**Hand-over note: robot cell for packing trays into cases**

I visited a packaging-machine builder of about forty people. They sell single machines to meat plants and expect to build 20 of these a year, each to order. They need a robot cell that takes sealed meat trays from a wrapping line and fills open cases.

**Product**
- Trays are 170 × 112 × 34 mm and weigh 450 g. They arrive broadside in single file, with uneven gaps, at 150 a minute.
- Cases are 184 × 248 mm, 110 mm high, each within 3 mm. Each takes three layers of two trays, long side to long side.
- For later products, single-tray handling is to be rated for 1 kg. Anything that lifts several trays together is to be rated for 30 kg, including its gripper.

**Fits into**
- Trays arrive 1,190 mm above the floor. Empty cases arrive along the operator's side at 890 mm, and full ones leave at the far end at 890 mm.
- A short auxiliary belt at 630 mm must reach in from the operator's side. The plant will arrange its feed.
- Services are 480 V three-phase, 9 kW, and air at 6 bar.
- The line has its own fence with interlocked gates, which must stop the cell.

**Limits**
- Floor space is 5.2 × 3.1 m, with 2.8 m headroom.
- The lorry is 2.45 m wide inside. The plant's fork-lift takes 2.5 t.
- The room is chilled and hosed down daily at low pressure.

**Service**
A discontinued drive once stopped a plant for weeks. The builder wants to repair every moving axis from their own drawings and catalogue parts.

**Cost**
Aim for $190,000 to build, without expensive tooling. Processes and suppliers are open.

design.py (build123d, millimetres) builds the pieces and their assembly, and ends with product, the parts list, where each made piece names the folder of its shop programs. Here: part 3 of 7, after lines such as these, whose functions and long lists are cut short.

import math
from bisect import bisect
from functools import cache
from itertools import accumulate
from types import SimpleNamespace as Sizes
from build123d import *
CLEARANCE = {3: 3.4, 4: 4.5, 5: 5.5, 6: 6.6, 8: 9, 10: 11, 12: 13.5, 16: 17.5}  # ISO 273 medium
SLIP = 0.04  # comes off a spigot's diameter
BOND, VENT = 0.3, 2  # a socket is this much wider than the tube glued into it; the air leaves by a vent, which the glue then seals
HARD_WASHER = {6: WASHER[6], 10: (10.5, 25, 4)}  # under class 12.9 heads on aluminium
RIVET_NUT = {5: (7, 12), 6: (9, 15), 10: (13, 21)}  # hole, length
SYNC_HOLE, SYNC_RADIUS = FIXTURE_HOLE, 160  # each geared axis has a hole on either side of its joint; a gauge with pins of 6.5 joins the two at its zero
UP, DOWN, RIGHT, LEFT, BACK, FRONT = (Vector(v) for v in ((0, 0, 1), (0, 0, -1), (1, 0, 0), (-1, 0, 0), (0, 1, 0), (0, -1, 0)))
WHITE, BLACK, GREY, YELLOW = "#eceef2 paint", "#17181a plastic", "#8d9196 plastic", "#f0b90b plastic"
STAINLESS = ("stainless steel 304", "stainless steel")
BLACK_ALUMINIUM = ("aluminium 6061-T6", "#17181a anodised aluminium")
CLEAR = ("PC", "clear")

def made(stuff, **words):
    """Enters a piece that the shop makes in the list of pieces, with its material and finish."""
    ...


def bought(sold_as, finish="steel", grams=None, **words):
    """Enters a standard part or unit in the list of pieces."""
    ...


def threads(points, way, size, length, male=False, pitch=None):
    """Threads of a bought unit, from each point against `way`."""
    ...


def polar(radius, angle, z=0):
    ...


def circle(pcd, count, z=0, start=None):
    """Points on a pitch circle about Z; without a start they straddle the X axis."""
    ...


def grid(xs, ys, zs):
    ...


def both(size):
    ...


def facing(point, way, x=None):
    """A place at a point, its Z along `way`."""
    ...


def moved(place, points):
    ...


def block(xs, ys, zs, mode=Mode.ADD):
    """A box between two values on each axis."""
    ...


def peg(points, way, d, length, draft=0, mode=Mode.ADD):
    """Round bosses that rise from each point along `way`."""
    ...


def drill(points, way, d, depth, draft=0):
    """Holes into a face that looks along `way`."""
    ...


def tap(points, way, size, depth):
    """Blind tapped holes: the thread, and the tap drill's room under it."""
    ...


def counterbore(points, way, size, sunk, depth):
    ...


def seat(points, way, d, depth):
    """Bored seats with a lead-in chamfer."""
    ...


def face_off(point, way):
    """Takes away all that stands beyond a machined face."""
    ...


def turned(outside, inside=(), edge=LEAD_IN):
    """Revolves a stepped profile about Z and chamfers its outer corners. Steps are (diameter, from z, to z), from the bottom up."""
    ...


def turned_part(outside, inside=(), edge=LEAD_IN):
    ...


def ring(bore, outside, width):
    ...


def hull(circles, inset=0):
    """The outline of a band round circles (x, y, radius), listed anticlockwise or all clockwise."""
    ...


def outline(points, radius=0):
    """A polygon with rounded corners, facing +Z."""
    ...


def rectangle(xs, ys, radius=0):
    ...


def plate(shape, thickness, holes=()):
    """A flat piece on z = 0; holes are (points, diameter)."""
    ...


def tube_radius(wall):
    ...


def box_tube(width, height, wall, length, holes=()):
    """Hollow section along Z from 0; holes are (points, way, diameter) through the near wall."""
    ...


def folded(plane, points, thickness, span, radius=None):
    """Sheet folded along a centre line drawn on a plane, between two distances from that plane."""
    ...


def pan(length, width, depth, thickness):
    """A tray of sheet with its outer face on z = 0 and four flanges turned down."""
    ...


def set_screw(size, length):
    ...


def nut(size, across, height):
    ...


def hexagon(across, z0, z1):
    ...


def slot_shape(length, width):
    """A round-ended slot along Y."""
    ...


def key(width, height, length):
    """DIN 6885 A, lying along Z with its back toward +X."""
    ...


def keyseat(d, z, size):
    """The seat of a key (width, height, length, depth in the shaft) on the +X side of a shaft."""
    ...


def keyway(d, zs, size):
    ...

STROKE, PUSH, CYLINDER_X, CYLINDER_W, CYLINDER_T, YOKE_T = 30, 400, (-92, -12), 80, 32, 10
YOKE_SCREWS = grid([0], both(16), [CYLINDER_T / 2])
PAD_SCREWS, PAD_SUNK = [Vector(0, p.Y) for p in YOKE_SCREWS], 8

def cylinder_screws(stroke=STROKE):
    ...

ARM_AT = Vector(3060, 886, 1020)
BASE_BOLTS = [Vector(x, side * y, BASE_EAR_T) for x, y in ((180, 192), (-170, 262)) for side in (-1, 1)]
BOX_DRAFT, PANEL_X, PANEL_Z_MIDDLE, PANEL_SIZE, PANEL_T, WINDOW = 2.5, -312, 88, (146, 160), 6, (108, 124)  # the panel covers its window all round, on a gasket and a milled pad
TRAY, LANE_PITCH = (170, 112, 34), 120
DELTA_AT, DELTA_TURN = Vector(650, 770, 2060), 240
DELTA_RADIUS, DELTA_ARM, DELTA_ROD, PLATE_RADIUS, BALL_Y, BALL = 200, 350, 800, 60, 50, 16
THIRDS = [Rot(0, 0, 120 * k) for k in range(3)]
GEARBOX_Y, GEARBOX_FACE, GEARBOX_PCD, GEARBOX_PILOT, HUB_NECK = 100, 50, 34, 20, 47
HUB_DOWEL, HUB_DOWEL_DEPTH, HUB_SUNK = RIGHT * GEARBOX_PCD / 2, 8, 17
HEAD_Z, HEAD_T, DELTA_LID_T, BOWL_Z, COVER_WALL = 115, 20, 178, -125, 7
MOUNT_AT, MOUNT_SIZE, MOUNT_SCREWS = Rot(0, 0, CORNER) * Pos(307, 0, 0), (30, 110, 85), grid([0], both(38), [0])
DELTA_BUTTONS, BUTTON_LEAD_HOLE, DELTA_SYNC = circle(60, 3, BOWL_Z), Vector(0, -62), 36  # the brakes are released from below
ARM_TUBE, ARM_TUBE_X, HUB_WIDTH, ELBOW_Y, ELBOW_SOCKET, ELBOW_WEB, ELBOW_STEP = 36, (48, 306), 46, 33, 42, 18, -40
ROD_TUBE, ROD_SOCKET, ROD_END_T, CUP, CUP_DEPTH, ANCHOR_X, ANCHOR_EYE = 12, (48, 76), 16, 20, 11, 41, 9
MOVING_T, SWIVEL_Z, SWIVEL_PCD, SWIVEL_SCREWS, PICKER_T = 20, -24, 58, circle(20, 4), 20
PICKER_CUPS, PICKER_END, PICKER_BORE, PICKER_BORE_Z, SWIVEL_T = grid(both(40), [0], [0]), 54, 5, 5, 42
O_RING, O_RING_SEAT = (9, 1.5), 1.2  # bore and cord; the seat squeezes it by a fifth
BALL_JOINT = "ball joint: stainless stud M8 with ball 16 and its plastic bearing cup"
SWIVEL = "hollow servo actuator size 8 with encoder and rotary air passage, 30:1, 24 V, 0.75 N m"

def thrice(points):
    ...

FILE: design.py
@made(BLACK_ALUMINIUM)
def make_delta_hub():
    """Z runs along the shoulder axis toward the gearbox."""
    with BuildPart() as piece:
        extrude(Pos(0, 0, -HUB_WIDTH / 2) * hull([(0, 0, 35), (80, 0, 24)]), HUB_WIDTH)
        face_off((90, 0, 0), RIGHT)
        peg([(0, 0, 0)], UP, HUB_NECK, GEARBOX_FACE)
        seat([(0, 0, GEARBOX_FACE)], UP, GEARBOX_PILOT, 4)
        drill(circle(GEARBOX_PCD, 6, -HUB_WIDTH / 2), DOWN, CLEARANCE[6], GEARBOX_FACE + HUB_WIDTH / 2)
        drill(circle(GEARBOX_PCD, 6, -HUB_WIDTH / 2), DOWN, HARD_WASHER[6][1] + 1, HUB_SUNK)
        drill([HUB_DOWEL + UP * GEARBOX_FACE], UP, 6.02, HUB_DOWEL_DEPTH + 2)
        drill([(90, 0, 0)], RIGHT, ARM_TUBE + BOND, 90 - ARM_TUBE_X[0])
        drill([(DELTA_SYNC, 0, HUB_WIDTH / 2)], UP, SYNC_HOLE, HUB_WIDTH)
    return piece.part


@made(("aluminium 6061-T6", "#3a3c40 anodised aluminium"))
def make_delta_elbow():
    """From the balls' axis, which is Z, back along the arm."""
    root, half = -72, ELBOW_SOCKET / 2
    with BuildPart() as piece:
        shape = outline([(root, -half), (-44, -half), (-12, -ELBOW_Y), (9, -ELBOW_Y), (9, ELBOW_Y), (-12, ELBOW_Y), (-44, half), (root, half)])
        extrude(Plane.XZ * shape.fillet_2d(30, shape.vertices().filter_by_position(Axis.X, -45, -43)), half, both=True)
        for side in (-1, 1):
            block((ELBOW_STEP, 10), (side * ELBOW_WEB / 2, side * half), both(ELBOW_Y), Mode.SUBTRACT)
        drill([(root, 0, 0)], LEFT, ARM_TUBE + BOND, ARM_TUBE_X[1] - DELTA_ARM - root)
        drill([(ARM_TUBE_X[1] - DELTA_ARM - VENT, half, 0)], BACK, VENT, half)
        for way in (UP, DOWN):
            tap([way * ELBOW_Y], way, 8, 15)
    return piece.part


@bought(BALL_JOINT, "stainless steel", 30, threads=threads([(0, 0, ELBOW_Y - BALL_Y)], UP, 8, 12, True))
def make_ball_stud():
    seat_z = ELBOW_Y - BALL_Y
    with BuildPart() as piece:
        Sphere(BALL / 2)
        turned([(8, seat_z - 12, seat_z), (7, seat_z, -4)], edge=0)
        hexagon(11, seat_z, seat_z + 4)
    return piece.part


@bought(BALL_JOINT, "white plastic", 3, material="acetal (POM)")
def make_ball_cup():
    """The spring keeps it on the floor of its seat."""
    with BuildPart() as piece:
        turned([(CUP + 0.08, -2.5, CUP_DEPTH)], edge=0.3)
        Sphere(BALL / 2 + 0.02, mode=Mode.SUBTRACT)
    return piece.part


@made(BLACK_ALUMINIUM)
def make_rod_end():
    """The ball's centre is the origin; the rod runs along X."""
    with BuildPart() as piece:
        extrude(hull([(0, 0, 13.5), (ROD_SOCKET[1], 0, 8.5)]), ROD_END_T)
        face_off((ROD_SOCKET[1], 0, 0), RIGHT)
        seat([(0, 0, 0)], DOWN, CUP, CUP_DEPTH)
        drill([(0, 0, 0)], DOWN, 10, ROD_END_T)  # a worn cup is pushed out through here
        tap([(ANCHOR_X, 0, 0)], DOWN, 4, 10)
        drill([(ROD_SOCKET[1], 0, ROD_END_T / 2)], RIGHT, ROD_TUBE + BOND, ROD_SOCKET[1] - ROD_SOCKET[0])
        drill([(ROD_SOCKET[0] + VENT, 0, 0)], DOWN, VENT, ROD_END_T / 2)
    return piece.part


@bought("spring anchor M4 with eye, stainless", "stainless steel", 2, threads=threads([(0, 0, 0)], UP, 4, 8, True))
def make_spring_anchor():
    with BuildPart() as piece:
        turned([(4, -8, 0), (6, 0, ANCHOR_EYE + 3)], edge=0)
        hexagon(8, 0, 4)
        drill([(3, 0, ANCHOR_EYE)], RIGHT, 2, 6)
    return piece.part


SPRING_OUTER, SPRING_WIRE, SPRING_COILS, SPRING_FITTED, SPRING_FREE = 10, 1.4, 34, 2 * (BALL_Y - ANCHOR_EYE), 63  # 29 N, over three times a rod end's weight at 10 g


@made(STAINLESS)
def make_rod_spring():
    return ring(SPRING_OUTER - 2 * SPRING_WIRE, SPRING_OUTER, SPRING_FITTED)


def carbon_tube(d, wall, length):
    return turned_part([(d, 0, length)], [(d - 2 * wall, 0, length)], wall / 4)


@bought("carbon fibre tube 36 x 32, cut to length and chamfered", "#202124 plastic", 85)
def make_arm_tube():
    return carbon_tube(ARM_TUBE, 2, ARM_TUBE_X[1] - ARM_TUBE_X[0])


@bought("carbon fibre tube 12 x 10, cut to length and chamfered", "#202124 plastic", 39)
def make_rod_tube():
    return carbon_tube(ROD_TUBE, 1, DELTA_ROD - 2 * ROD_SOCKET[0])


@made(BLACK_ALUMINIUM)
def make_moving_plate():
    with BuildPart() as piece:
        extrude(Pos(0, 0, -MOVING_T / 2) * outline(thrice([(36, -ELBOW_Y), (PLATE_RADIUS + 13, -ELBOW_Y), (PLATE_RADIUS + 13, ELBOW_Y), (36, ELBOW_Y)]), 6), MOVING_T)
        seat([(0, 0, MOVING_T / 2)], UP, 36, MOVING_T)
        tap(circle(SWIVEL_PCD, 3, MOVING_T / 2, 0), UP, 4, 10)
        for third in THIRDS:
            for way in (FRONT, BACK):
                tap(moved(third, [RIGHT * PLATE_RADIUS + way * ELBOW_Y]), moved(third, [way])[0], 8, 14)
    return piece.part


@bought(SWIVEL, "blackened steel", 300, threads=threads([(0, 0, SWIVEL_T)], UP, 10, 9))
def make_swivel_case():
    with BuildPart() as piece:
        turned([(36 - SLIP, -6, 0), (67, 0, 4), (48, 4, SWIVEL_T)], [(30.1, -6, 20), (38.1, 7.95, 14.05), (10, 20, SWIVEL_T)])
        drill(circle(SWIVEL_PCD, 3, 4, 0), UP, CLEARANCE[4], 4)
    return piece.part


@bought(SWIVEL, "aluminium", 110, threads=threads([p + UP * (SWIVEL_Z - MOVING_T / 2) for p in SWIVEL_SCREWS], DOWN, 4, 9))
def make_swivel_output():
    with BuildPart() as piece:
        turned([(30, SWIVEL_Z - MOVING_T / 2, 19.9), (38, 8, 14)], [(6, SWIVEL_Z - MOVING_T / 2, 19.9)])
        drill([p + UP * (SWIVEL_Z - MOVING_T / 2) for p in SWIVEL_SCREWS], DOWN, 4, 10)
    return piece.part


@made(("aluminium 6061-T6", "#8d9196 anodised aluminium"))
def make_picker_plate():
    """A cross bore, plugged at both ends, leads the vacuum from the hollow actuator to both cups."""
    with BuildPart() as piece:
        add(plate(rectangle(both(PICKER_END), both(17), 10), PICKER_T, [(SWIVEL_SCREWS, CLEARANCE[4])]))
        tap([p + UP * PICKER_T for p in PICKER_CUPS], UP, 10, 11.5)
        drill([(0, 0, 0)], DOWN, 6.5, PICKER_BORE_Z + 3)
        drill([(0, 0, 0)], DOWN, O_RING[0] + 2 * O_RING[1], O_RING_SEAT)
        for way in (LEFT, RIGHT):
            drill([way * PICKER_END + UP * PICKER_BORE_Z], way, 6, 9)
            drill([way * PICKER_END + UP * PICKER_BORE_Z], way, PICKER_BORE, PICKER_END)
    return piece.part


@bought("ORING 9x1.5", "black rubber", material="rubber NBR")
def make_picker_seal():
    with BuildPart() as piece:
        Torus(sum(O_RING) / 2, O_RING[1] / 2)
    return piece.part


@bought("socket set screw M6 x 6, ISO 4026, stainless, with sealing coat", "stainless steel", threads=threads([(0, 0, 6)], UP, 6, 6, True))
def make_bore_plug():
    return set_screw(6, 6)


# ---------------------------------------------------------------- Frame
POST, POST_WALL, POST_Z, CAP_T, FOOT_PLATE_T = 100, 5, (70, 2446), 4, 20
BAY, CABINET_POST_X, LENGTH, DEPTH = 1410, 3150, 3790, 1500  # between post centres
RAIL, RAIL_WALL, LOW_Z, TOP_Z = 75, 4, 270, 2400  # the long rails stand on edge, so that water runs off
RAIL_TIP = RAIL / math.sqrt(2) - tube_radius(RAIL_WALL) * (math.sqrt(2) - 1)
BEAM_H, CROSS_H = 150, 50
FLOOR_Z = LOW_Z + CROSS_H  # the top of the cross rails
CROSS_X = (300, 760, 2490, 2800, 3320)
CROSS_SPAN = DEPTH - RAIL * math.sqrt(2) + CROSS_H  # along its middle
MULLION_SET_IN = RAIL / math.sqrt(8)  # the middle of a sloping face
GUSSET, GUSSET_T = (280, 690), 6
SLIM, SLIM_WALL = 40, 3
SILL_Y = -(POST + SLIM) / 2
LOW_SILL_X, TOP_SILL_X, SLIM_POST_X, REAR_POST_X, END_POST_Y = (-50, 2650), (530, 2620), (585, 2490), 2415, (715, 860)
BEARER_Z, HANGER_ARM = 2390, (20, 120)  # the delta's bearers lie before and behind its lid
TABLE_TUBE, TABLE_X, TABLE_Y, TABLE_RAIL_X, TABLE_TOP, TABLE_T = 80, CROSS_X[3:], (ARM_AT.Y - 262, ARM_AT.Y + 262), (2560, LENGTH - POST / 2), ((-510, 270), both(330)), 20
TABLE_WALL, TABLE_RAIL_Z = 4, ARM_AT.Z - TABLE_T - TABLE_TUBE / 2
TERMINAL_BOX_X, TERMINAL_BOX_SCREWS = 2880, grid(both(100), [0], [0])
PANEL_Z, PANEL_HOLE_X, GUARD_T, GUARD_Z = (450, 1350, 2250), 25, 6, (345, 2325)
HINGE_Z, HINGE_REACH, HINGE_HOLES, HINGE_T = (620, 2050), 20, both(22), 6
SWITCH_Z, SWITCH_SCREWS, STOP_BOX_Z, PENDANT_BOX_Z, BOX_SCREWS = 1245, grid([0], both(38), [0]), 1230, 1330, grid([0], both(52), [0])
CATCH_Y, PENDANT_BOX_Y = -22, -32  # from their posts' middles; the door's frame shuts behind both
PANEL_LUG_X, PANEL_LUG, PANEL_LUG_Z = range(1900, 3311, 470), (50, 104), [GUARD_Z[0] + SLIM / 2, GUARD_Z[1] - SLIM / 2]
LUG_ROOT = RAIL / math.sqrt(2) - POST / 2 + GUARD_T  # where a lug meets the sloping face of its rail, from the rail's middle
CABINET_X, CABINET_Y, CABINET_Z, CABINET_T = (3090, 3810), (-512, -POST / 2), (280, 2388), 2
CABINET_BOLT_X, CABINET_BOLT_Z = (CABINET_POST_X, LENGTH - 30), (520, 2200)
CAMERA_AT, CAMERA_SCREWS = Vector(0, 770, POST_Z[1] - BEAM_H), grid(both(28), [0], [0])
DELTA_PLACE = Pos(DELTA_AT) * Rot(0, 0, DELTA_TURN)
HANGERS = [(DELTA_PLACE * third * MOUNT_AT * Pos(0, 0, HEAD_Z + HEAD_T + MOUNT_SIZE[2])).position for third in THIRDS]
HANGER, HANGER_WALL, HANGER_LENGTH = 26.9, 4, BEARER_Z + CROSS_H + 5 - HANGERS[0].Z
BEARER_Y = (HANGERS[0].Y - (HANGER + POST) / 2, 1060)


def post(holes=()):
    return box_tube(POST, POST, POST_WALL, POST_Z[1] - POST_Z[0], [([Vector(p) - UP * POST_Z[0] for p in points], way, d) for points, way, d in holes])


@made(STAINLESS)
def make_front_post():
    return post()


@made(STAINLESS)
def make_cabinet_post():
    return post([(grid([0], [-POST / 2], CABINET_BOLT_Z), FRONT, RIVET_NUT[10][0])])


@made(STAINLESS)
def make_end_post():
    return post([(grid([CABINET_BOLT_X[1] - LENGTH], [-POST / 2], CABINET_BOLT_Z), FRONT, RIVET_NUT[10][0])])


@made(STAINLESS)
def make_rear_end_post():
    return post([(grid([-PANEL_HOLE_X], [POST / 2], PANEL_Z), BACK, RIVET_NUT[6][0])])


@made(STAINLESS)
def make_rear_post():
    zs = [SWITCH_Z + p.Y for p in SWITCH_SCREWS]
    return post([(grid([PANEL_HOLE_X], [POST / 2], PANEL_Z), BACK, RIVET_NUT[6][0]), (grid([-PANEL_HOLE_X], [POST / 2], zs), BACK, 5), (grid([-POST / 2], [CATCH_Y], zs), LEFT, 5)])


@made(STAINLESS)
def make_hinge_post():
    boxes = [([way * POST / 2 + Vector(0, y, z + p.Y) for p in BOX_SCREWS], way, 5) for way, y, z in ((LEFT, 0, STOP_BOX_Z), (RIGHT, PENDANT_BOX_Y, PENDANT_BOX_Z))]
    return post([(grid([POST / 2 + 1 - HINGE_REACH], [POST / 2], [z + dz for z in HINGE_Z for dz in HINGE_HOLES]), BACK, 5), *boxes])


@made(STAINLESS)
def make_post_cap():
    return plate(rectangle(both(POST / 2), both(POST / 2), tube_radius(POST_WALL)), CAP_T)


@made(STAINLESS)
def make_foot_plate():
    return plate(rectangle(both(POST / 2), both(POST / 2), tube_radius(POST_WALL)), FOOT_PLATE_T, [([(0, 0)], 20)])


@made(STAINLESS)
def make_leg_plate():
    return plate(rectangle(both(25), both(25), 6), FOOT_PLATE_T, [([(0, 0)], 20)])


@made(STAINLESS)
def make_bay_rail():
    return box_tube(RAIL, RAIL, RAIL_WALL, BAY - POST)


@made(STAINLESS)
def make_front_rail():
    return box_tube(RAIL, RAIL, RAIL_WALL, CABINET_POST_X - BAY - POST)


@made(STAINLESS)
def make_cabinet_rail():
    return box_tube(RAIL, RAIL, RAIL_WALL, LENGTH - CABINET_POST_X - POST)


@made(STAINLESS)
def make_rear_rail():
    return box_tube(RAIL, RAIL, RAIL_WALL, LENGTH - BAY - POST)


@made(STAINLESS)
def make_top_beam():
    return box_tube(POST, BEAM_H, POST_WALL, DEPTH - POST)


@made(STAINLESS)
def make_camera_beam():
    return box_tube(POST, BEAM_H, POST_WALL, DEPTH - POST, [([(p.X, BEAM_H / 2, CAMERA_AT.Y - POST / 2) for p in CAMERA_SCREWS], BACK, 5)])


@made(STAINLESS)
def make_post_tie():
    return box_tube(POST, CROSS_H, POST_WALL, DEPTH - POST)


@made(STAINLESS)
def make_stringer():
    return box_tube(POST, CROSS_H, POST_WALL, CROSS_X[2] - BAY - POST)


@made(STAINLESS)
def make_bearer():
    return box_tube(POST, CROSS_H, POST_WALL, BAY - POST)


@made(STAINLESS)
def make_hanger_arm():
    return plate(rectangle((0, HANGER_ARM[1]), (0, CROSS_H)), HANGER_ARM[0])


@made(STAINLESS)
def make_delta_hanger():
    return ring(HANGER - 2 * HANGER_WALL, HANGER, HANGER_LENGTH)


@made(STAINLESS)
def make_gusset():
    return plate(outline([(0, 0), (GUSSET[0], 0), (GUSSET[0], 12), (10, GUSSET[1]), (0, GUSSET[1])]), GUSSET_T)


@made(STAINLESS)
def make_low_sill():
    return box_tube(SLIM, SLIM, SLIM_WALL, LOW_SILL_X[1] - LOW_SILL_X[0])


@made(STAINLESS)
def make_top_sill():
    return box_tube(SLIM, SLIM, SLIM_WALL, TOP_SILL_X[1] - TOP_SILL_X[0])


@made(STAINLESS)
def make_slim_post():
    return box_tube(SLIM, SLIM, SLIM_WALL, TOP_Z - SLIM - LOW_Z, [([(0, -SLIM / 2, SWITCH_Z - LOW_Z + p.Y) for p in SWITCH_SCREWS], FRONT, RIVET_NUT[5][0])])


@made(STAINLESS)
def make_end_mullion():
    return box_tube(SLIM, SLIM, SLIM_WALL, POST_Z[1] - BEAM_H - FLOOR_Z)


@made(("stainless steel 304", "#5d5c5a stainless steel"))
def make_end_wall():
    return plate(rectangle((END_POST_Y[1] + SLIM / 2, DEPTH - POST / 2), (FLOOR_Z, POST_Z[1] - BEAM_H)), CABINET_T)


@made(STAINLESS)
def make_table_leg():
    return box_tube(TABLE_TUBE, TABLE_TUBE, TABLE_WALL, TABLE_RAIL_Z - TABLE_TUBE / 2 - FLOOR_Z)


@made(STAINLESS)
def make_table_stub():
    return box_tube(TABLE_TUBE, TABLE_TUBE, TABLE_WALL, LOW_Z - POST_Z[0])


@made(STAINLESS)
def make_table_rail():
    return box_tube(TABLE_TUBE, TABLE_TUBE, TABLE_WALL, TABLE_RAIL_X[1] - TABLE_RAIL_X[0], [([(-TABLE_TUBE / 2, 0, TERMINAL_BOX_X - TABLE_RAIL_X[0] + p.X) for p in TERMINAL_BOX_SCREWS], LEFT, RIVET_NUT[5][0])])


@made(STAINLESS)
def make_table_tie():
    return box_tube(TABLE_TUBE, TABLE_TUBE, TABLE_WALL, TABLE_Y[1] - TABLE_Y[0] - TABLE_TUBE)


@made(STAINLESS)
def make_table_top():
    """The arm's base is bedded on it in sealant; a hole under the connection box lets condensate out"""
    return plate(rectangle(*TABLE_TOP, 20), TABLE_T, [(BASE_BOLTS, 16), ([(PANEL_X + 60, 0)], 8)])


@made(STAINLESS)
def make_cross_rail():
    """Along Y; both ends are mitred to lie on the sloping faces of the long rails."""
    with BuildPart() as piece:
        add(Plane.XZ.offset(-DEPTH / 2) * box_tube(POST, CROSS_H, POST_WALL, DEPTH))
        for way in (FRONT, BACK):
            face_off(way * CROSS_SPAN / 2, way + DOWN)
    return piece.part


@made(STAINLESS)
def make_rear_mullion():
    """Mitred likewise, between the upper and the lower rail."""
    with BuildPart() as piece:
        add(box_tube(SLIM, SLIM, SLIM_WALL, TOP_Z - LOW_Z))
        face_off(UP * MULLION_SET_IN, BACK + DOWN)
        face_off(UP * (TOP_Z - LOW_Z - MULLION_SET_IN), BACK + UP)
    return piece.part


@bought("levelling foot 80, stainless, M20 x 100", "stainless steel", 620, threads=threads([(0, 0, 110)], UP, 20, 86, True))
def make_levelling_foot():
    return turned_part([(80, 0, 8), (56, 8, 16), (20, 16, 110)], edge=1)


@bought("ISO4032 M20", "stainless steel")
def make_lock_nut():
    return nut(20, 30, 18)


# ---------------------------------------------------------------- Guards, switches and sensors
DOOR_WIDTH = BAY - POST - 4
HINGE = "stainless hinge 60 x 80"
HINGE_AXIS = Vector(0, -9, 0)
DOOR_STILE_X = (HINGE_REACH, DOOR_WIDTH - 24)  # the door's pane lies on a welded frame of the slim tube

MAGNET_X, HINGE_SPACER, PANE_HOLE, KEY_HOLE = DOOR_STILE_X[1] + 5, 10, 8.5, 12  # the wide holes let the panes grow with heat
HINGE_SCREWS, MAGNET_SCREWS = grid([HINGE_REACH], [z + dz for z in HINGE_Z for dz in HINGE_HOLES], [0]), grid([MAGNET_X], [SWITCH_Z + p.Y for p in SWITCH_SCREWS], [0])
STILE_SCREW_Z, RAIL_SCREW_X = (*PANEL_Z, 900, 1800), (440, 860)
DOOR_SCREWS = grid(DOOR_STILE_X, STILE_SCREW_Z, [0]) + grid(RAIL_SCREW_X, PANEL_LUG_Z, [0])
PANEL_FIXINGS = grid(PANEL_LUG_X, PANEL_LUG_Z, [0]) + grid([REAR_POST_X], STILE_SCREW_Z[3:], [0])
MULLION_STUD = POST / 2 + MULLION_SET_IN - SLIM / 2


@made(CLEAR)
def make_guard_door():
    """From its hinge line along X, behind the delta."""
    return plate(rectangle((1, DOOR_WIDTH + 1), GUARD_Z, 10), GUARD_T, [(HINGE_SCREWS, HINGE_SPACER + 2), (DOOR_SCREWS + MAGNET_SCREWS, PANE_HOLE)])


def door_stile(x, holes):
    """Along Z, with the pane on its back; holes are (points of the pane, way, diameter)."""
    holes = [*holes, (grid([x], STILE_SCREW_Z, [0]), BACK, RIVET_NUT[6][0])]
    return box_tube(SLIM, SLIM, SLIM_WALL, GUARD_Z[1] - GUARD_Z[0], [([way * SLIM / 2 + Vector(p.X - x, 0, p.Y - GUARD_Z[0]) for p in points], way, d) for points, way, d in holes])


@made(STAINLESS)
def make_hinge_stile():
    return door_stile(DOOR_STILE_X[0], [(HINGE_SCREWS, BACK, CLEARANCE[5]), (HINGE_SCREWS, FRONT, KEY_HOLE)])


@made(STAINLESS)
def make_lock_stile():
    return door_stile(DOOR_STILE_X[1], [(MAGNET_SCREWS, BACK, RIVET_NUT[5][0])])


@made(STAINLESS)
def make_door_rail():
    start = DOOR_STILE_X[0] + SLIM / 2
    return box_tube(SLIM, SLIM, SLIM_WALL, DOOR_STILE_X[1] - DOOR_STILE_X[0] - SLIM, [([(SLIM / 2, 0, x - start) for x in RAIL_SCREW_X], RIGHT, RIVET_NUT[6][0])])


@bought("spacer sleeve 10 x 5.3 x 6, stainless", "stainless steel", 3, material="stainless steel 304")
def make_hinge_spacer():
    """Through the pane, so that a hinge is screwed hard to the frame."""
    return ring(5.3, HINGE_SPACER, GUARD_T)


@made(CLEAR)
def make_guard_panel():
    return plate(rectangle((BAY + 3, LENGTH - 3), GUARD_Z, 10), GUARD_T, [(grid((BAY + PANEL_HOLE_X, LENGTH - PANEL_HOLE_X), PANEL_Z, [0]) + PANEL_FIXINGS, PANE_HOLE)])


@made(STAINLESS)
def make_panel_lug():
    """Its root is mitred to lie on the sloping face of a rail."""
    with BuildPart() as piece:
        add(plate(rectangle(both(PANEL_LUG[0] / 2), (-2 * GUARD_T, PANEL_LUG[1])), GUARD_T, [([(0, PANEL_LUG_Z[0] - LOW_Z - LUG_ROOT)], 6)]))
        face_off(UP * GUARD_T, FRONT + UP)
    return piece.part


@made(STAINLESS)
def make_mullion_stud():
    with BuildPart() as piece:
        turned([(LANE_HANGER, 0, MULLION_STUD)])
        tap([(0, 0, MULLION_STUD)], UP, 6, 13)
    return piece.part


@bought(HINGE, "stainless steel", 130)
def make_hinge_leaf():
    """The fixed leaf lies on y = 0, toward -X."""
    with BuildPart() as piece:
        block((-30, -9.5), (-HINGE_T, 0), both(40))
        for zs in ((-40, -20.1), (20.1, 40)):
            block((-10, 0), (-HINGE_T, 0), zs)
            peg([HINGE_AXIS + UP * zs[0]], UP, 17, zs[1] - zs[0])
        peg([HINGE_AXIS + DOWN * 30], UP, 8, 60)
        drill(grid([-HINGE_REACH], [-HINGE_T], HINGE_HOLES), FRONT, CLEARANCE[5], HINGE_T)
    return piece.part


@bought(HINGE, "stainless steel", 110, threads=threads(grid([HINGE_REACH], [0], HINGE_HOLES), BACK, 5, HINGE_T))
def make_hinge_wing():
    with BuildPart() as piece:
        block((9.5, 30), (-HINGE_T, 0), both(40))
        block((0, 10), (-HINGE_T, 0), both(20))
        peg([HINGE_AXIS + DOWN * 20], UP, 17, 40)
        drill([HINGE_AXIS + UP * 20], UP, 8.1, 40)
        drill(grid([HINGE_REACH], [0], HINGE_HOLES), BACK, 5, HINGE_T)
    return piece.part


def flanged_case(width, height, depth, holes, radius=4):
    """A unit that is screwed on by lugs at its top and bottom; it stands on z = 0."""
    with BuildPart() as piece:
        extrude(rectangle(both(width / 2), both(height / 2), radius), depth)
        extrude(rectangle(both(width / 2), both(max(p.Y for p in holes) + 8), radius), 4)
        drill(holes, DOWN, CLEARANCE[5], 4)
    return piece.part


@bought("safety light barrier, sender or receiver, side-looking, two channels, 24 V", YELLOW, 140)
def make_light_barrier():
    with BuildPart() as piece:
        add(flanged_case(38, 64, 34, SWITCH_SCREWS))
        peg([(0, 0, 20)], RIGHT, 16, 21)
    return piece.part


@bought("coded magnetic safety switch, two channels, 24 V, range 12 mm", GREY, 140)
def make_door_switch():
    return flanged_case(38, 64, 24, SWITCH_SCREWS)


@bought("coded magnet for a safety switch, in a grip", GREY, 90)
def make_switch_magnet():
    return flanged_case(38, 64, 24, SWITCH_SCREWS)


@bought("electromagnetic guard lock 24 V, 1000 N, monitored, with a permanent magnet of 60 N", GREY, 380)
def make_door_catch():
    return flanged_case(2 * (POST / 2 - GUARD_T - SLIM - SIDE_T - CATCH_Y), 64, 32, SWITCH_SCREWS)


@bought("terminal box 220 x 110, IP66", "#dfe1e4 plastic", 700)
def make_terminal_box():
    return plate(rectangle(both(115), (-80, 30), 8), 32, [(TERMINAL_BOX_SCREWS, CLEARANCE[5])])


@bought("teach pendant connection box", BLACK, 400)
def make_pendant_socket_box():
    return flanged_case(70, 90, 80, BOX_SCREWS, 8)


@bought("emergency stop station, two channels", "#8a4a44 plastic", 260)
def make_stop_station():
    with BuildPart() as piece:
        add(flanged_case(72, 84, 62, BOX_SCREWS, 8))
        turned([(24, 62, 82), (40, 82, 98)], edge=2)
    return piece.part


@bought("vision camera with lens and ring light, 24 V, Ethernet", BLACK, 520)
def make_camera():
    with BuildPart() as piece:
        add(plate(rectangle(both(36), both(26), 4), 6, [(CAMERA_SCREWS, CLEARANCE[5])]))
        block(both(21), both(26), (0, 48))
        turned([(36, 48, 76), (42, 76, 84)], [(26, 80, 84)])
    return piece.part


# ---------------------------------------------------------------- Conveyors
# Each has its idler's axis at the origin and runs along +X to its drive roller.
BELT_T, SIDE_T, SIDE_GAP, SIDE_TOP, NOSE, SHAFT, BED_T, DRUM_WALL, DISC_T = 5, 6, 5, 64, 70, 25, 2, 3, 6
LEG, LEG_WALL, LEG_HOLES_Z, DRUM_GAP, RETURN_BAR, SHEET_T, LONGEST_BED = 50, 5, (-45, -92), 2, 20, 3, 2000
CROWN = 0.5  # a drum's outer quarters taper by this much, which keeps its belt in the middle
PAD_Y, PAD_T, FLANGE_EAR_T, TAKE_UP = 49, 12, 13, 9  # a bearing swings about its lower screw, and so moves its roller 9 each way to tension and track a short belt
JACK_TRAVEL = 25  # the long belts' idlers are moved this far each way by jack screws
BEARING_SCREWS, GEARMOTOR_SCREWS = grid([0], both(PAD_Y), [0]), grid(both(50), both(PAD_Y), [0])
CHAIN_PITCH, SPROCKET_TEETH, CHAIN_HINGE, SPROCKET_Y = 25.4, 14, 12, 7
CHAIN_RIB, CHAIN_TAB, CHAIN_DEPTH, TAB_T = (15, 21), 30, 14, 3.5  # under the slats two ribs run in the track's groove, and their tabs hook under its lips
TRACK_T, TRACK_LIP, TRACK_FLOOR, TRACK_END = 20, 10, 4, 110
RETURN_TRACK_T, RETURN_MOUTH, RETURN_FLARE, RETURN_SUNK, TRACK_STAND_OFF = 22, 15, 3, 11, 75  # in the bend the returning strand hangs by its tabs in a second track
SHAFT_KEY, SHAFT_KEY_Z, SET_SCREW_AT = (8, 7, 50, 4), 50, Vector(SHAFT / 2, 0, 31)  # DIN 6885
INFEED = Sizes(name="Infeed", at=Pos(-230, 770, 1122), length=600, width=260, roller=120, depth=105, legs=(110, 420), side=1, size="Medium", take_up=TAKE_UP, holes=[])
LAYER = Sizes(name="Layer", at=Pos(540, 775, 1122), length=1780, width=540, roller=120, depth=105, legs=(220, 1610), side=1, size="Wide", take_up=JACK_TRAVEL, holes=[])
# The case conveyor carries full cases out through the far end of the frame
CASE = Sizes(name="Case", at=Pos(500, 250, 826), length=3400, width=260, roller=120, depth=105, legs=(260, 1990, 2820), side=1, size="Medium", take_up=JACK_TRAVEL, holes=[])
LOWER = Sizes(name="Lower", at=Pos(2800, -450, 535) * Rot(0, 0, 90), length=830, width=190, roller=180, depth=201, legs=(), side=-1, size="Narrow", take_up=TAKE_UP, holes=[])
# The chain brings empty cases to a stop, 2 above the case belt; a pusher slides them across a dead plate onto that belt
CURVE = Sizes(name="Curve", at=Pos(-650, -980, 828), run=950, rise=1460, radius=480, width=190, roller=120, depth=105, side=1, size="Narrow", take_up=TAKE_UP)
CURVE_DRIVE, CURVE_CORNER = Pos(CURVE.run, CURVE.rise, 0) * Rot(0, 0, 90), Vector(CURVE.run - CURVE.radius, CURVE.radius)
CASE_SIZE = (184, 248)  # along and across the case belt, each within 3; 110 high, for three layers of two trays
TRANSFER = Pos(CURVE.run, CASE.at.position.Y - CURVE.at.position.Y, CURVE.roller / 2)  # on the chain's middle, level with the top of its side plates
PUSHER_BACK, PUSHER_TAIL, DEAD_PLATE_X, DEAD_PLATE_T, CASE_STOP_T, CLAMP_PAD = 130, 370, (100, 150), 4, 70, (22, 110, 15)
CASE_STOP_Y, TAIL_ROOM = CASE_SIZE[1] / 2 + 2, 8  # the stop stands 3 inside the far guide, and the pusher's tail passes 8 ahead of the next case
# The belt steps on by one pitch after each push, so that two cases stand as far apart as the tool parts a layer. The clamps stand six and seven whole pitches from the push.
CASE_PITCH = TRAY[0] + 2 * STROKE
PUSHED_X = (CURVE.at * TRANSFER).position.X - PUSHER_BACK + SHEET_T + CLAMP_PAD[2] + PUSH + CASE_SIZE[0] / 2 - CASE.at.position.X
CLAMP_X = [PUSHED_X + pitches * CASE_PITCH for pitches in (6, 7)]
CASES_X = sum(CLAMP_X) / 2
# The motor's encoder measures each step.
EYE_X, EYE_SCREWS, REGULATOR_X, REGULATOR_SCREWS = (550, CLAMP_X[0] - CASE_SIZE[0] / 2, 2030), grid(both(12), [0], [0]), 1565, grid(both(14), [0], [0])
# The lower and the curved conveyor are bolted to saddles on the cross rails, by slotted feet, and come off for transport
SADDLE_T, SADDLE_SCREWS, SADDLE_FOOT_X, SADDLE_SLOT, CURVE_STAND_Y = 8, grid(both(122), [0], [0]), (53, 133), 25, 330
LOWER.saddles, CURVE.saddles = [Pos(CROSS_X[3], y, FLOOR_Z) for y in (70, 250)], [Pos(CROSS_X[0], CURVE_STAND_Y, FLOOR_Z)]
EYE_Z, REGULATOR_Z = 36, -80
CASE.holes = [(p.X + x, EYE_Z) for x in EYE_X for p in EYE_SCREWS] + [(p.X + REGULATOR_X, REGULATOR_Z) for p in REGULATOR_SCREWS]
SENSOR_BOX_AT, SENSOR_BOX_SCREWS = Vector(1268, -95), grid(both(26), [0], [0])
LAYER.holes = [(SENSOR_BOX_AT.X + p.X, SENSOR_BOX_AT.Y) for p in SENSOR_BOX_SCREWS]
TAKE_UP_UNIT = "stainless take-up unit: bearing of bore 25 in a slide, with jack screw M12 and lock nut, travel 50"
GEARMOTOR = "hollow-shaft worm geared motor with encoder, 480 V 0.37 kW, 20:1, bore 25"
FLANGE_BEARING = "stainless adjustable flange bearing UCFA 205, bore 25"


def inner_y(c):
    return c.width / 2 + SIDE_GAP


def outer_y(c):
    return inner_y(c) + SIDE_T


def roller_slot(place, take_up=TAKE_UP):
    """The open slot at a roller, in a side plate whose outer face is the XY plane of `place`, with +X toward its end."""
    extrude(place * hull([(-take_up, 0, SHAFT / 2 + 2), (2 * NOSE, 0, SHAFT / 2 + 2.1)]), -SIDE_T, mode=Mode.SUBTRACT)


def side_plate(c):
    with BuildPart() as piece:
        extrude(rectangle((-NOSE, c.length + NOSE), (-c.depth, SIDE_TOP), 10), SIDE_T)
        roller_slot(Pos(0, 0, SIDE_T) * Rot(0, 0, 180), c.take_up)
        roller_slot(Pos(c.length, 0, SIDE_T))
        for x in c.legs:
            drill(grid([x], LEG_HOLES_Z, [SIDE_T]), UP, 6, SIDE_T)
        for x, y in c.holes:
            drill([(x, y, SIDE_T)], UP, 5, SIDE_T)
    return piece.part


def bed_sections(c):
    """Where each section of the bed begins, and their length."""
    clear, count = c.roller / 2 + c.take_up + 1, math.ceil(c.length / LONGEST_BED)
    length = (c.length - 2 * clear) / count
    return [clear + k * length for k in range(count)], length


def bed(c):
    """A channel between the side plates, on which the belt slides."""
    y, top = inner_y(c) - BED_T / 2, c.roller / 2 - BED_T / 2
    with BuildPart() as piece:
        folded(Plane.YZ, [(-y, 20), (-y, top), (y, top), (y, 20)], BED_T, (0, bed_sections(c)[1]))
    return piece.part


def belt(c):
    loop = [(0, 0, c.roller / 2), (c.length, 0, c.roller / 2)]
    with BuildPart() as piece:
        extrude(Plane.XZ * (hull(loop, -BELT_T) - hull(loop)), c.width / 2, both=True)
    return piece.part


def roller_shaft(c, driven):
    end = outer_y(c) + PAD_T + 36
    with BuildPart() as piece:
        turned([(SHAFT, -end, end + 54 * driven)], edge=1)
        if driven:
            keyseat(SHAFT, outer_y(c) + PAD_T + SHAFT_KEY_Z, SHAFT_KEY)
    return piece.part


def drum_end(c):
    return inner_y(c) - DRUM_GAP


def drum(c):
    r, end = c.roller / 2, drum_end(c)
    with BuildPart() as piece:
        revolve(Plane.XZ * outline([(r - DRUM_WALL, -end), (r - CROWN, -end), (r, -end / 2), (r, end / 2), (r - CROWN, end), (r - DRUM_WALL, end)]), Axis.Z)
    return piece.part


def drum_disc(c):
    return plate(Face(Wire.make_circle(c.roller / 2 - DRUM_WALL - 0.1)), DISC_T, [([(0, 0)], SHAFT + 0.2), ([(c.roller / 4, 0)], 9)])


def leg(length, access=()):
    """An angle along Z from its foot, with its bolted flange on y = 0 and the other flange toward +Y. At the heights `access` a driver passes through it."""
    with BuildPart() as piece:
        extrude(outline([(0, 0), (LEG, 0), (LEG, LEG_WALL), (LEG_WALL, LEG_WALL), (LEG_WALL, LEG), (0, LEG)]), length)
        drill([(LEG / 2 + 3, 0, length + 25 + z) for z in LEG_HOLES_Z], FRONT, CLEARANCE[6], LEG_WALL)
        for z in access:
            drill([(LEG / 2 + 3, 0, z)], FRONT, KEY_HOLE, LEG_WALL)
    return piece.part


INFEED_TABLE_AT, INFEED_TABLE, INFEED_TABLE_LEGS, TUBE_LEG = Vector(0, 855, 900), (510, 600, 110), ((-225, 0), (600, 1110)), 50


@made(STAINLESS)
def make_infeed_side():
    return side_plate(INFEED)


@made(STAINLESS)
def make_layer_side():
    return side_plate(LAYER)


@made(STAINLESS)
def make_case_side():
    return side_plate(CASE)


@made(STAINLESS)
def make_lower_side():
    return side_plate(LOWER)


@made(STAINLESS)
def make_infeed_bed():
    return bed(INFEED)


@made(STAINLESS)
def make_layer_bed():
    return bed(LAYER)


@made(STAINLESS)
def make_case_bed():
    return bed(CASE)


@made(STAINLESS)
def make_lower_bed():
    return bed(LOWER)


@bought("polyurethane conveyor belt 260 x 1590", "white plastic", 2400, material="TPU")
def make_infeed_belt():
    return belt(INFEED)


@bought("polyurethane conveyor belt 540 x 3950", "white plastic", 12600, material="TPU")
def make_layer_belt():
    return belt(LAYER)


@bought("polyurethane conveyor belt 260 x 7190", "#b9bcc2 plastic", 11000, material="TPU")
def make_case_belt():
    return belt(CASE)


@bought("polyurethane conveyor belt 190 x 2240", "white plastic", 2500, material="TPU")
def make_lower_belt():
    return belt(LOWER)


@made(STAINLESS)
def make_narrow_idler_shaft():
    return roller_shaft(LOWER, False)


@made(STAINLESS)
def make_medium_idler_shaft():
    return roller_shaft(CASE, False)


@made(STAINLESS)
def make_wide_idler_shaft():
    return roller_shaft(LAYER, False)


@made(STAINLESS)
def make_narrow_drive_shaft():
    return roller_shaft(LOWER, True)


@made(STAINLESS)
def make_medium_drive_shaft():
    return roller_shaft(CASE, True)


@made(STAINLESS)
def make_wide_drive_shaft():
    return roller_shaft(LAYER, True)


@made(STAINLESS)
def make_medium_drum():
    return drum(CASE)


@made(STAINLESS)
def make_wide_drum():
    return drum(LAYER)


@made(STAINLESS)
def make_large_drum():
    return drum(LOWER)


@made(STAINLESS)
def make_drum_disc():
    return drum_disc(CASE)


@made(STAINLESS)
def make_large_drum_disc():
    return drum_disc(LOWER)


@made(STAINLESS)
def make_narrow_return_bar():
    return turned_part([(RETURN_BAR, *both(inner_y(LOWER) - 0.1))], edge=0)


@made(STAINLESS)
def make_medium_return_bar():
    return turned_part([(RETURN_BAR, *both(inner_y(CASE)))], edge=0)


@made(STAINLESS)
def make_wide_return_bar():
    return turned_part([(RETURN_BAR, *both(inner_y(LAYER)))], edge=0)


@made(STAINLESS)
def make_infeed_leg():
    return leg(INFEED.at.position.Z - 25 - INFEED_TABLE_AT.Z)


@made(STAINLESS)
def make_layer_leg():
    return leg(LAYER.at.position.Z - 25 - FLOOR_Z, [CASE.at.position.Z + z - FLOOR_Z for z in LEG_HOLES_Z])


@made(STAINLESS)
def make_case_leg():
    return leg(CASE.at.position.Z - 25 - FLOOR_Z)


@made(STAINLESS)
def make_bearing_pad():
    return plate(rectangle(both(26), both(11), 3), PAD_T, [([(0, 0)], 10)])


@made(STAINLESS)
def make_gearmotor_pad():
    return plate(rectangle(both(62), both(11), 3), PAD_T, [([(p.X, 0) for p in GEARMOTOR_SCREWS if p.Y > 0], 8)])


@made(STAINLESS)
def make_saddle():
    return plate(rectangle(both(140), both(35), 6), SADDLE_T, [(SADDLE_SCREWS, 8)])


@made(STAINLESS)
def make_saddle_foot():
    return plate(rectangle(SADDLE_FOOT_X, both(30), 5) - Pos(SADDLE_SCREWS[1]) * slot_shape(SADDLE_SLOT, CLEARANCE[8]), SIDE_T)


@made(STAINLESS)
def make_nose_frame():
    return plate(outline([(-135, 0), (135, 0), (135, 290), (100, 290), (100, 35), (-100, 35), (-100, 290), (-135, 290)], 5), SIDE_T)


@made(STAINLESS)
def make_infeed_table_leg():
    return box_tube(TUBE_LEG, TUBE_LEG, SLIM_WALL, INFEED_TABLE_AT.Z - SHEET_T - FLOOR_Z)


@made(STAINLESS)
def make_infeed_floor_leg():
    return box_tube(TUBE_LEG, TUBE_LEG, SLIM_WALL, INFEED_TABLE_AT.Z - SHEET_T - POST_Z[0])


@made(STAINLESS)
def make_curve_leg():
    return box_tube(TUBE_LEG, TUBE_LEG, SLIM_WALL, CURVE.at.position.Z + 20 - POST_Z[0])


@made(STAINLESS)
def make_curve_short_leg():
    return box_tube(TUBE_LEG, TUBE_LEG, SLIM_WALL, CURVE.at.position.Z - CURVE.depth - FLOOR_Z - SADDLE_T - SIDE_T)


@made(STAINLESS)
def make_curve_leg_tie():
    return box_tube(SLIM, SLIM, SLIM_WALL, 2 * outer_y(CURVE))


BRACKET_WIDTH, BRACKET_Z = 40, (-30, 125)
BRACKET_CRANK, BRACKET_CRANK_Z, BRACKET_CRANK_ANGLE, BRACKET_RADIUS = 12, 9, 20, 9  # it is cranked outward below the chain, as a case's corners swing out in the bend


@made(STAINLESS)
def make_guide_bracket():
    foot, head, run = SIDE_T / 2, SIDE_T / 2 + BRACKET_CRANK, BRACKET_CRANK / math.tan(math.radians(BRACKET_CRANK_ANGLE))
    with BuildPart() as piece:
        folded(Plane.YZ, [(BRACKET_Z[0], foot), (BRACKET_CRANK_Z, foot), (BRACKET_CRANK_Z + run, head), (BRACKET_Z[1], head)], SIDE_T, both(BRACKET_WIDTH / 2), BRACKET_RADIUS)
        extrude(rectangle(both(BRACKET_WIDTH / 2), BRACKET_Z, 4) - Pos(0, 88) * slot_shape(48, 18), SIDE_T + BRACKET_CRANK, mode=Mode.INTERSECT)
    return piece.part


@bought("parallel key DIN 6885 A 8 x 7 x 50, stainless")
def make_shaft_key():
    return key(*SHAFT_KEY[:3])


@made(STAINLESS)
def make_infeed_table():
    with BuildPart() as piece:
        pan(*INFEED_TABLE, SHEET_T)
    return piece.part


@bought(FLANGE_BEARING, "stainless steel", 420)
def make_bearing_flange():
    with BuildPart() as piece:
        pivot, swing = BEARING_SCREWS[0], math.degrees(TAKE_UP / PAD_Y)
        arc = [pivot + polar(2 * PAD_Y, 90 + turn) for turn in (-swing, 0, swing)]
        extrude(hull([(0, pivot.Y, 14), (4, 0, 30), (arc[0].X, arc[0].Y, 14), (arc[2].X, arc[2].Y, 14), (-4, 0, 30)]), FLANGE_EAR_T)
        with BuildSketch():
            SlotArc(Edge.make_three_point_arc(*arc), 12)
        extrude(amount=FLANGE_EAR_T, mode=Mode.SUBTRACT)
        turned([(66, 0, 27)], edge=2)
        insert_seat()
        drill([pivot], DOWN, 12, FLANGE_EAR_T)
    return piece.part


def insert_seat():
    drill([(0, 0, 27)], UP, 38.1, 27)
    drill([(0, 0, 20.05)], UP, 46.1, 10.1)


def bearing_insert():
    with BuildPart() as piece:
        turned([(38, 2, 10), (46, 10, 20), (38, 20, 35)], [(SHAFT + 0.02, 2, 35)])
        drill([SET_SCREW_AT + RIGHT * 6.5], RIGHT, 5, 8)
    return piece.part


@bought(FLANGE_BEARING, "stainless steel", 150, threads=threads([SET_SCREW_AT + RIGHT * 6.5], RIGHT, 5, 6.5))
def make_bearing_insert():
    return bearing_insert()


@bought(TAKE_UP_UNIT, "stainless steel", 1300)
def make_take_up_frame():
    """Slide, housing and jack screw, as set and locked at mid-travel; the screw pushes from +X"""
    with BuildPart() as piece:
        extrude(rectangle((-62, 74), both(60), 6) - rectangle(both(36 + JACK_TRAVEL), both(38)), 10)
        block((36 + JACK_TRAVEL, 74), both(24), (0, 26))
        block(both(36), both(40), (0, 27))
        peg([(36, 0, 14)], RIGHT, 12, 80)
        for x, length in ((74, 10), (108, 8)):
            extrude(facing((x, 0, 14), RIGHT) * outline(circle(20.8, 6, start=0)), length)
        insert_seat()
        drill(GEARMOTOR_SCREWS, DOWN, CLEARANCE[8], 10)
    return piece.part


@bought(TAKE_UP_UNIT, "stainless steel", 150, threads=threads([SET_SCREW_AT + RIGHT * 6.5], RIGHT, 5, 6.5))
def make_take_up_insert():
    return bearing_insert()


@bought("socket set screw M5 x 8, ISO 4029, stainless", "stainless steel", threads=threads([(0, 0, 8)], UP, 5, 8, True))
def make_set_screw():
    return set_screw(5, 8)


@bought(GEARMOTOR, "#c9ccd1 paint", 10500)
def make_gearmotor():
    """Its flange lies on z = 0 and the motor hangs along -Y."""
    with BuildPart() as piece:
        extrude(rectangle(both(62), both(62), 10), 10)
        extrude(rectangle(both(41), (-85, 55), 14), 92)
        peg([(0, -85, 62)], FRONT, 70, 20)
        peg([(0, -105, 62)], FRONT, 112, 185)
        block(both(30), (-215, -135), (110, 140))
        drill([(0, 0, 92)], UP, 42.1, 92)
        drill([(0, 0, 60.05)], UP, 70.1, 24.1)
        drill(GEARMOTOR_SCREWS, DOWN, CLEARANCE[8], 10)
    return piece.part


@bought(GEARMOTOR, "steel", 600)
def make_gearmotor_output():
    with BuildPart() as piece:
        turned([(42, 2, 36), (70, 36, 60), (42, 60, 94)], [(SHAFT + 0.03, 2, 94)])
        keyway(SHAFT, (2, 94), SHAFT_KEY)
    return piece.part


def curve_path(offset, ends):
    """The curved conveyor's line, `offset` to the left of its middle, running `ends` past the roller axes."""
    return [(-ends, offset), (CURVE.run - offset, offset), (CURVE.run - offset, CURVE.rise + ends)]


def curve_band(ys, zs, ends=0):
    """A strip along the curved conveyor, between two distances to the left of its middle."""
    folded(Plane.XY, curve_path(sum(ys) / 2, ends), abs(ys[1] - ys[0]), sorted(zs), CURVE.radius - max(ys))


def on_bend(angle):
    return Pos(CURVE_CORNER) * Rot(0, 0, angle) * Pos(0, -CURVE.radius, 0)


def track_screws(z=0):
    """They hold the track in the bend only, so that its straights can grow with heat."""
    return [p for angle in (15, 45, 75) for p in moved(on_bend(angle), grid([0], both(60), [z]))]


def curve_side(side):
    with BuildPart() as piece:
        curve_band((side * inner_y(CURVE), side * outer_y(CURVE)), (-CURVE.depth, CURVE.roller / 2), NOSE)
        roller_slot(facing(BACK * side * outer_y(CURVE), BACK * side, LEFT))
        roller_slot(CURVE_DRIVE * facing(BACK * side * outer_y(CURVE), BACK * side))
    return piece.part


@made(STAINLESS)
def make_curve_inner_side():
    return curve_side(1)


@made(STAINLESS)
def make_curve_outer_side():
    return curve_side(-1)


@made(STAINLESS)
def make_curve_bed():
    with BuildPart() as piece:
        curve_band(both(inner_y(CURVE)), (0, SHEET_T), -NOSE)
        drill(track_screws(), DOWN, CLEARANCE[6], SHEET_T)
    return piece.part


@bought("UHMW-PE track for tab chain 190, corner R480 with its two straights, M6 inserts", "white plastic", 6700, material="HDPE", threads=threads(track_screws(), DOWN, 6, 12))
def make_chain_track():
    with BuildPart() as groove:
        curve_band(both(CHAIN_RIB[1] + 1), (TRACK_T - TRACK_LIP, TRACK_T))
        curve_band(both(CHAIN_TAB + 2), (TRACK_FLOOR, TRACK_T - TRACK_LIP))
    with BuildPart() as piece:
        curve_band(both(inner_y(CURVE) - 1), (0, TRACK_T), -TRACK_END)
        add(groove.part, mode=Mode.SUBTRACT)
        drill(track_screws(), DOWN, 6, 12)
    return piece.part


def return_groove(flare=0):
    """Seen along the chain, whose slats pass under z = 0."""
    return rectangle(both(CHAIN_RIB[1] + 1 + flare), (-1, TRACK_LIP)) + rectangle(both(CHAIN_TAB + 2 + flare), (TRACK_LIP - flare, TRACK_T - TRACK_FLOOR + flare))


@bought("UHMW-PE return corner track for tab chain 190, R480, with flared mouths", "white plastic", 2450, material="HDPE")
def make_return_track():
    body, across = rectangle(both(inner_y(CURVE) - 6), (0, RETURN_TRACK_T)), Plane.YZ.location
    with BuildPart() as piece:
        revolve(on_bend(0) * across * (body - return_groove()), Axis(CURVE_CORNER, UP), 90)
        for end in (on_bend(0) * Rot(0, 0, 180), on_bend(90)):
            extrude(end * across * body, RETURN_MOUTH)
            loft([end * across * Pos(0, 0, z) * return_groove(flare) for z, flare in ((0, 0), (RETURN_MOUTH, RETURN_FLARE))], ruled=True, mode=Mode.SUBTRACT)
        counterbore(track_screws(), DOWN, 6, RETURN_SUNK, RETURN_TRACK_T)
    return piece.part


@bought("hexagon stand-off M6 x 75, male and female, stainless", "stainless steel", 50, threads=threads([(0, 0, 0)], UP, 6, 12, True) + threads([(0, 0, TRACK_STAND_OFF)], UP, 6, 14))
def make_track_stand_off():
    """It holds the upper track on the bed, and carries the return track."""
    with BuildPart() as piece:
        hexagon(10, 0, TRACK_STAND_OFF)
        peg([(0, 0, 0)], DOWN, 6, 12)
        drill([(0, 0, TRACK_STAND_OFF)], UP, 6, 14)
    return piece.part


@made(STAINLESS)
def make_chain_sprocket():
    """Its gaps take the hinges under the slats."""
    pitch_r = CHAIN_PITCH / 2 / math.sin(math.pi / SPROCKET_TEETH)
    gap = hull([(pitch_r, 0, CHAIN_HINGE / 2), (pitch_r + 8, 0, CHAIN_HINGE / 2 + 2.5)])
    teeth = Face(Wire.make_circle(CURVE.roller / 2)) - [Rot(0, 0, 360 * (k + 0.5) / SPROCKET_TEETH) * gap for k in range(SPROCKET_TEETH)]
    return plate(teeth, DISC_T, [([(0, 0)], SHAFT + 0.2)])


@bought("side-flexing slat chain with hold-down tabs, acetal, pitch 25.4, 190 wide", "#fafaff plastic", 8400)
def make_curve_chain():
    r, low = CURVE.roller / 2, CURVE.roller / 2 - CHAIN_DEPTH
    strips = [(both(CURVE.width / 2), (r, r + BELT_T))]
    for side in (-1, 1):
        strips += [([side * y for y in CHAIN_RIB], (low + TAB_T, r)), ((side * CHAIN_RIB[0], side * CHAIN_TAB), (low, low + TAB_T))]
    with BuildPart() as piece:
        for ys, zs in strips:
            curve_band(ys, zs)
            curve_band(ys, [-z for z in zs])
            for end in (Rot(0, 0, 180), CURVE_DRIVE):
                revolve(end * Plane.YZ.location * rectangle(ys, zs), end.y_axis, 180)
    return piece.part


def end_stop(c, clear, height, holes=(), legs=0):
    """A plate that stands on both side plates, across the belt; its legs reach down outside them."""
    room = [rectangle(both(inner_y(c)), (-1, clear)), rectangle(both(outer_y(c)), (-legs - 1, 0))]
    return plate(rectangle(both(outer_y(c) + legs / 2), (-legs, height)) - room, SIDE_T, holes)


@made(STAINLESS)
def make_case_stop():
    return end_stop(CURVE, BELT_T + 3, CASE_STOP_T, [([(0, CASE_STOP_T / 2)], 12)], legs=28)


@made(STAINLESS)
def make_infeed_stop():
    """A tray that the delta has missed waits here for its next pass"""
    return end_stop(INFEED, 4, TRAY[2] + 6)


@made(STAINLESS)
def make_dead_plate():
    return plate(rectangle(DEAD_PLATE_X, both(CASE_STOP_Y), 3), DEAD_PLATE_T)


def cylinder_shelf(stroke, reach):
    return plate(rectangle((CYLINDER_X[0] - 4 + STROKE - stroke, reach), both(45), 3), GATE_PLATE_T, [(cylinder_screws(stroke), 5)])


@made(STAINLESS)
def make_pusher_shelf():
    return cylinder_shelf(PUSH, 0)


@made(STAINLESS)
def make_pusher_leg():
    return box_tube(TUBE_LEG, TUBE_LEG, SLIM_WALL, (CURVE.at * TRANSFER).position.Z - FLOOR_Z)


@made(STAINLESS)
def make_pusher_plate():
    """In its cylinder's frame. Its tail holds the next case back while the pusher is out."""
    tail_y = CASE_STOP_Y - CASE_SIZE[1] + TAIL_ROOM + SHEET_T / 2
    with BuildPart() as piece:
        folded(Plane.XY, [(SHEET_T / 2, CLAMP_PAD[1] / 2), (SHEET_T / 2, tail_y), (-PUSHER_TAIL, tail_y)], SHEET_T, (2, CYLINDER_T + 10))
        drill(YOKE_SCREWS, LEFT, CLEARANCE[6], SHEET_T)
    return piece.part


SENSOR_LENGTH = 44


@bought("diffuse photo-electric sensor M12 x 1 with lock nut, background suppression, 24 V", "nickel", 25, threads=threads([(0, 0, 0)], UP, 12, SIDE_T, True, 1))
def make_barrel_sensor():
    with BuildPart() as piece:
        turned([(12, -SIDE_T, SENSOR_LENGTH)])
        hexagon(17, 0, 4)
    return piece.part


@bought("distribution box for four sensors, IP67", "#eceef2 plastic", 260)
def make_sensor_box():
    return plate(rectangle(both(38), (-105, 8), 6), 34, [(SENSOR_BOX_SCREWS, CLEARANCE[5])])


# Lane bridges, layer gate and end stop on the layer conveyor
BRIDGE_X, GATE_X, STOP_X, STOP_LEAN, UPRIGHT_Z, BAR_T = (510, 1030), 1260, 1660, 150, (-22, 188), 10
LANE_Y, DIVIDER_X, DIVIDER_Z, GATE_Z, GATE_PLATE_T = [LANE_PITCH * (k - 1.5) for k in range(4)], (420, 1170), (68, 121), 144, 8
LANE_HANGER, TRAYS_AT = 20, [(x, y) for x in (110, 285) for y in (-LANE_PITCH, 0, LANE_PITCH)]
STOP_REACH, STOP_STEP_Z = 50, 112  # the stop's face stands forward of its bridge, so that the layer tool passes
LAYER_END, LOW_DIVIDER_Z, TONGUE_Z = STOP_X + STOP_LEAN - 20 - STOP_REACH, 104, 90  # the dividers run on, lower, into slots in the stop
STOP_BAR, STOP_SCREWS = 32, grid([0], both(1.5 * LANE_PITCH), [0])  # stop and gate comb are change parts, cut for one lane pitch; two screws hold each
# The gate is an escapement. Two trays from the stop its pointed pins drop into the gaps of 22 that the round corners of four queued trays leave,
# and hold the third row by its corners; its sensors see that row standing before it drops.
GATE_PIN, GATE_PIN_LENGTH, GATE_PIN_POINT, GATE_PIN_SPIGOT, GATE_PIN_X = 18, 26, 10, 6, LAYER_END - 2 * TRAY[0]
GATE_PINS = grid([GATE_X - GATE_PLATE_T - CYLINDER_T / 2 - GATE_PIN_X], LANE_Y, [SIDE_T])  # on the yoke, whose X looks upstream
GATE_SENSORS, GATE_SPINE = grid([-38], (-LANE_PITCH, 0, LANE_PITCH), [0]), (-54, 20)


@made(STAINLESS)
def make_bridge_upright():
    return plate(rectangle(both(45), UPRIGHT_Z, 6), SIDE_T)


@made(STAINLESS)
def make_stop_arm():
    return plate(outline([(-35, UPRIGHT_Z[0]), (35, UPRIGHT_Z[0]), (35, 72), (STOP_LEAN + 25, 110), (STOP_LEAN + 25, UPRIGHT_Z[1]), (STOP_LEAN - 25, UPRIGHT_Z[1]), (-35, 105)], 8), SIDE_T)


@made(STAINLESS)
def make_bridge_bar():
    return plate(rectangle(both(20), both(outer_y(LAYER)), 3) - slot_shape(480, 10), BAR_T)


@made(STAINLESS)
def make_stop_bar():
    return plate(rectangle(both(STOP_BAR / 2), both(outer_y(LAYER)), 3), BAR_T, [(STOP_SCREWS, 8)])


@made(STAINLESS)
def make_lane_divider():
    low, pin_tip = DIVIDER_Z[0], GATE_Z - SIDE_T - GATE_PIN_LENGTH - STROKE
    with BuildSketch() as shape:
        add(rectangle(DIVIDER_X, DIVIDER_Z, 12))
        add(rectangle((DIVIDER_X[1] - 20, LAYER_END - 0.5), (low, LOW_DIVIDER_Z)))
        add(rectangle((LAYER_END - 20, LAYER_END + 10), (low, TONGUE_Z), 3))
        add(rectangle([GATE_PIN_X + x for x in both(GATE_PIN / 2 + 3)], (pin_tip - 3, DIVIDER_Z[1]), 8), mode=Mode.SUBTRACT)
    return plate(shape.face(), SHEET_T)


@made(STAINLESS)
def make_gate_plate():
    return plate(rectangle(both(outer_y(LAYER)), (8, 100), 4), GATE_PLATE_T, [([(p.Y, -p.X) for p in cylinder_screws()], 5)])


@made(STAINLESS)
def make_gate_bar():
    """A comb, low enough for the layer tool to come down over it. Its fingers end within their pins, so that the layer rises past them."""
    with BuildSketch() as shape:
        add(rectangle(GATE_SPINE, both(LANE_Y[-1] + 26), 6))
        for p in GATE_PINS:
            add(hull([(GATE_SPINE[0] + 10, p.Y, 18), (p.X, p.Y, GATE_PIN / 2 - 1)]))
    return plate(shape.face(), SIDE_T, [(PAD_SCREWS, CLEARANCE[6]), (GATE_PINS, GATE_PIN_SPIGOT + 0.2), (GATE_SENSORS, 12)])


@made(STAINLESS)
def make_gate_pin():
    r, spigot = GATE_PIN / 2, GATE_PIN_SPIGOT / 2
    with BuildPart() as piece:
        revolve(Plane.XZ * outline([(0, -SIDE_T), (spigot, -SIDE_T), (spigot, 0), (r, 0), (r, GATE_PIN_LENGTH - GATE_PIN_POINT), (2, GATE_PIN_LENGTH), (0, GATE_PIN_LENGTH)]), Axis.Z)
    return piece.part
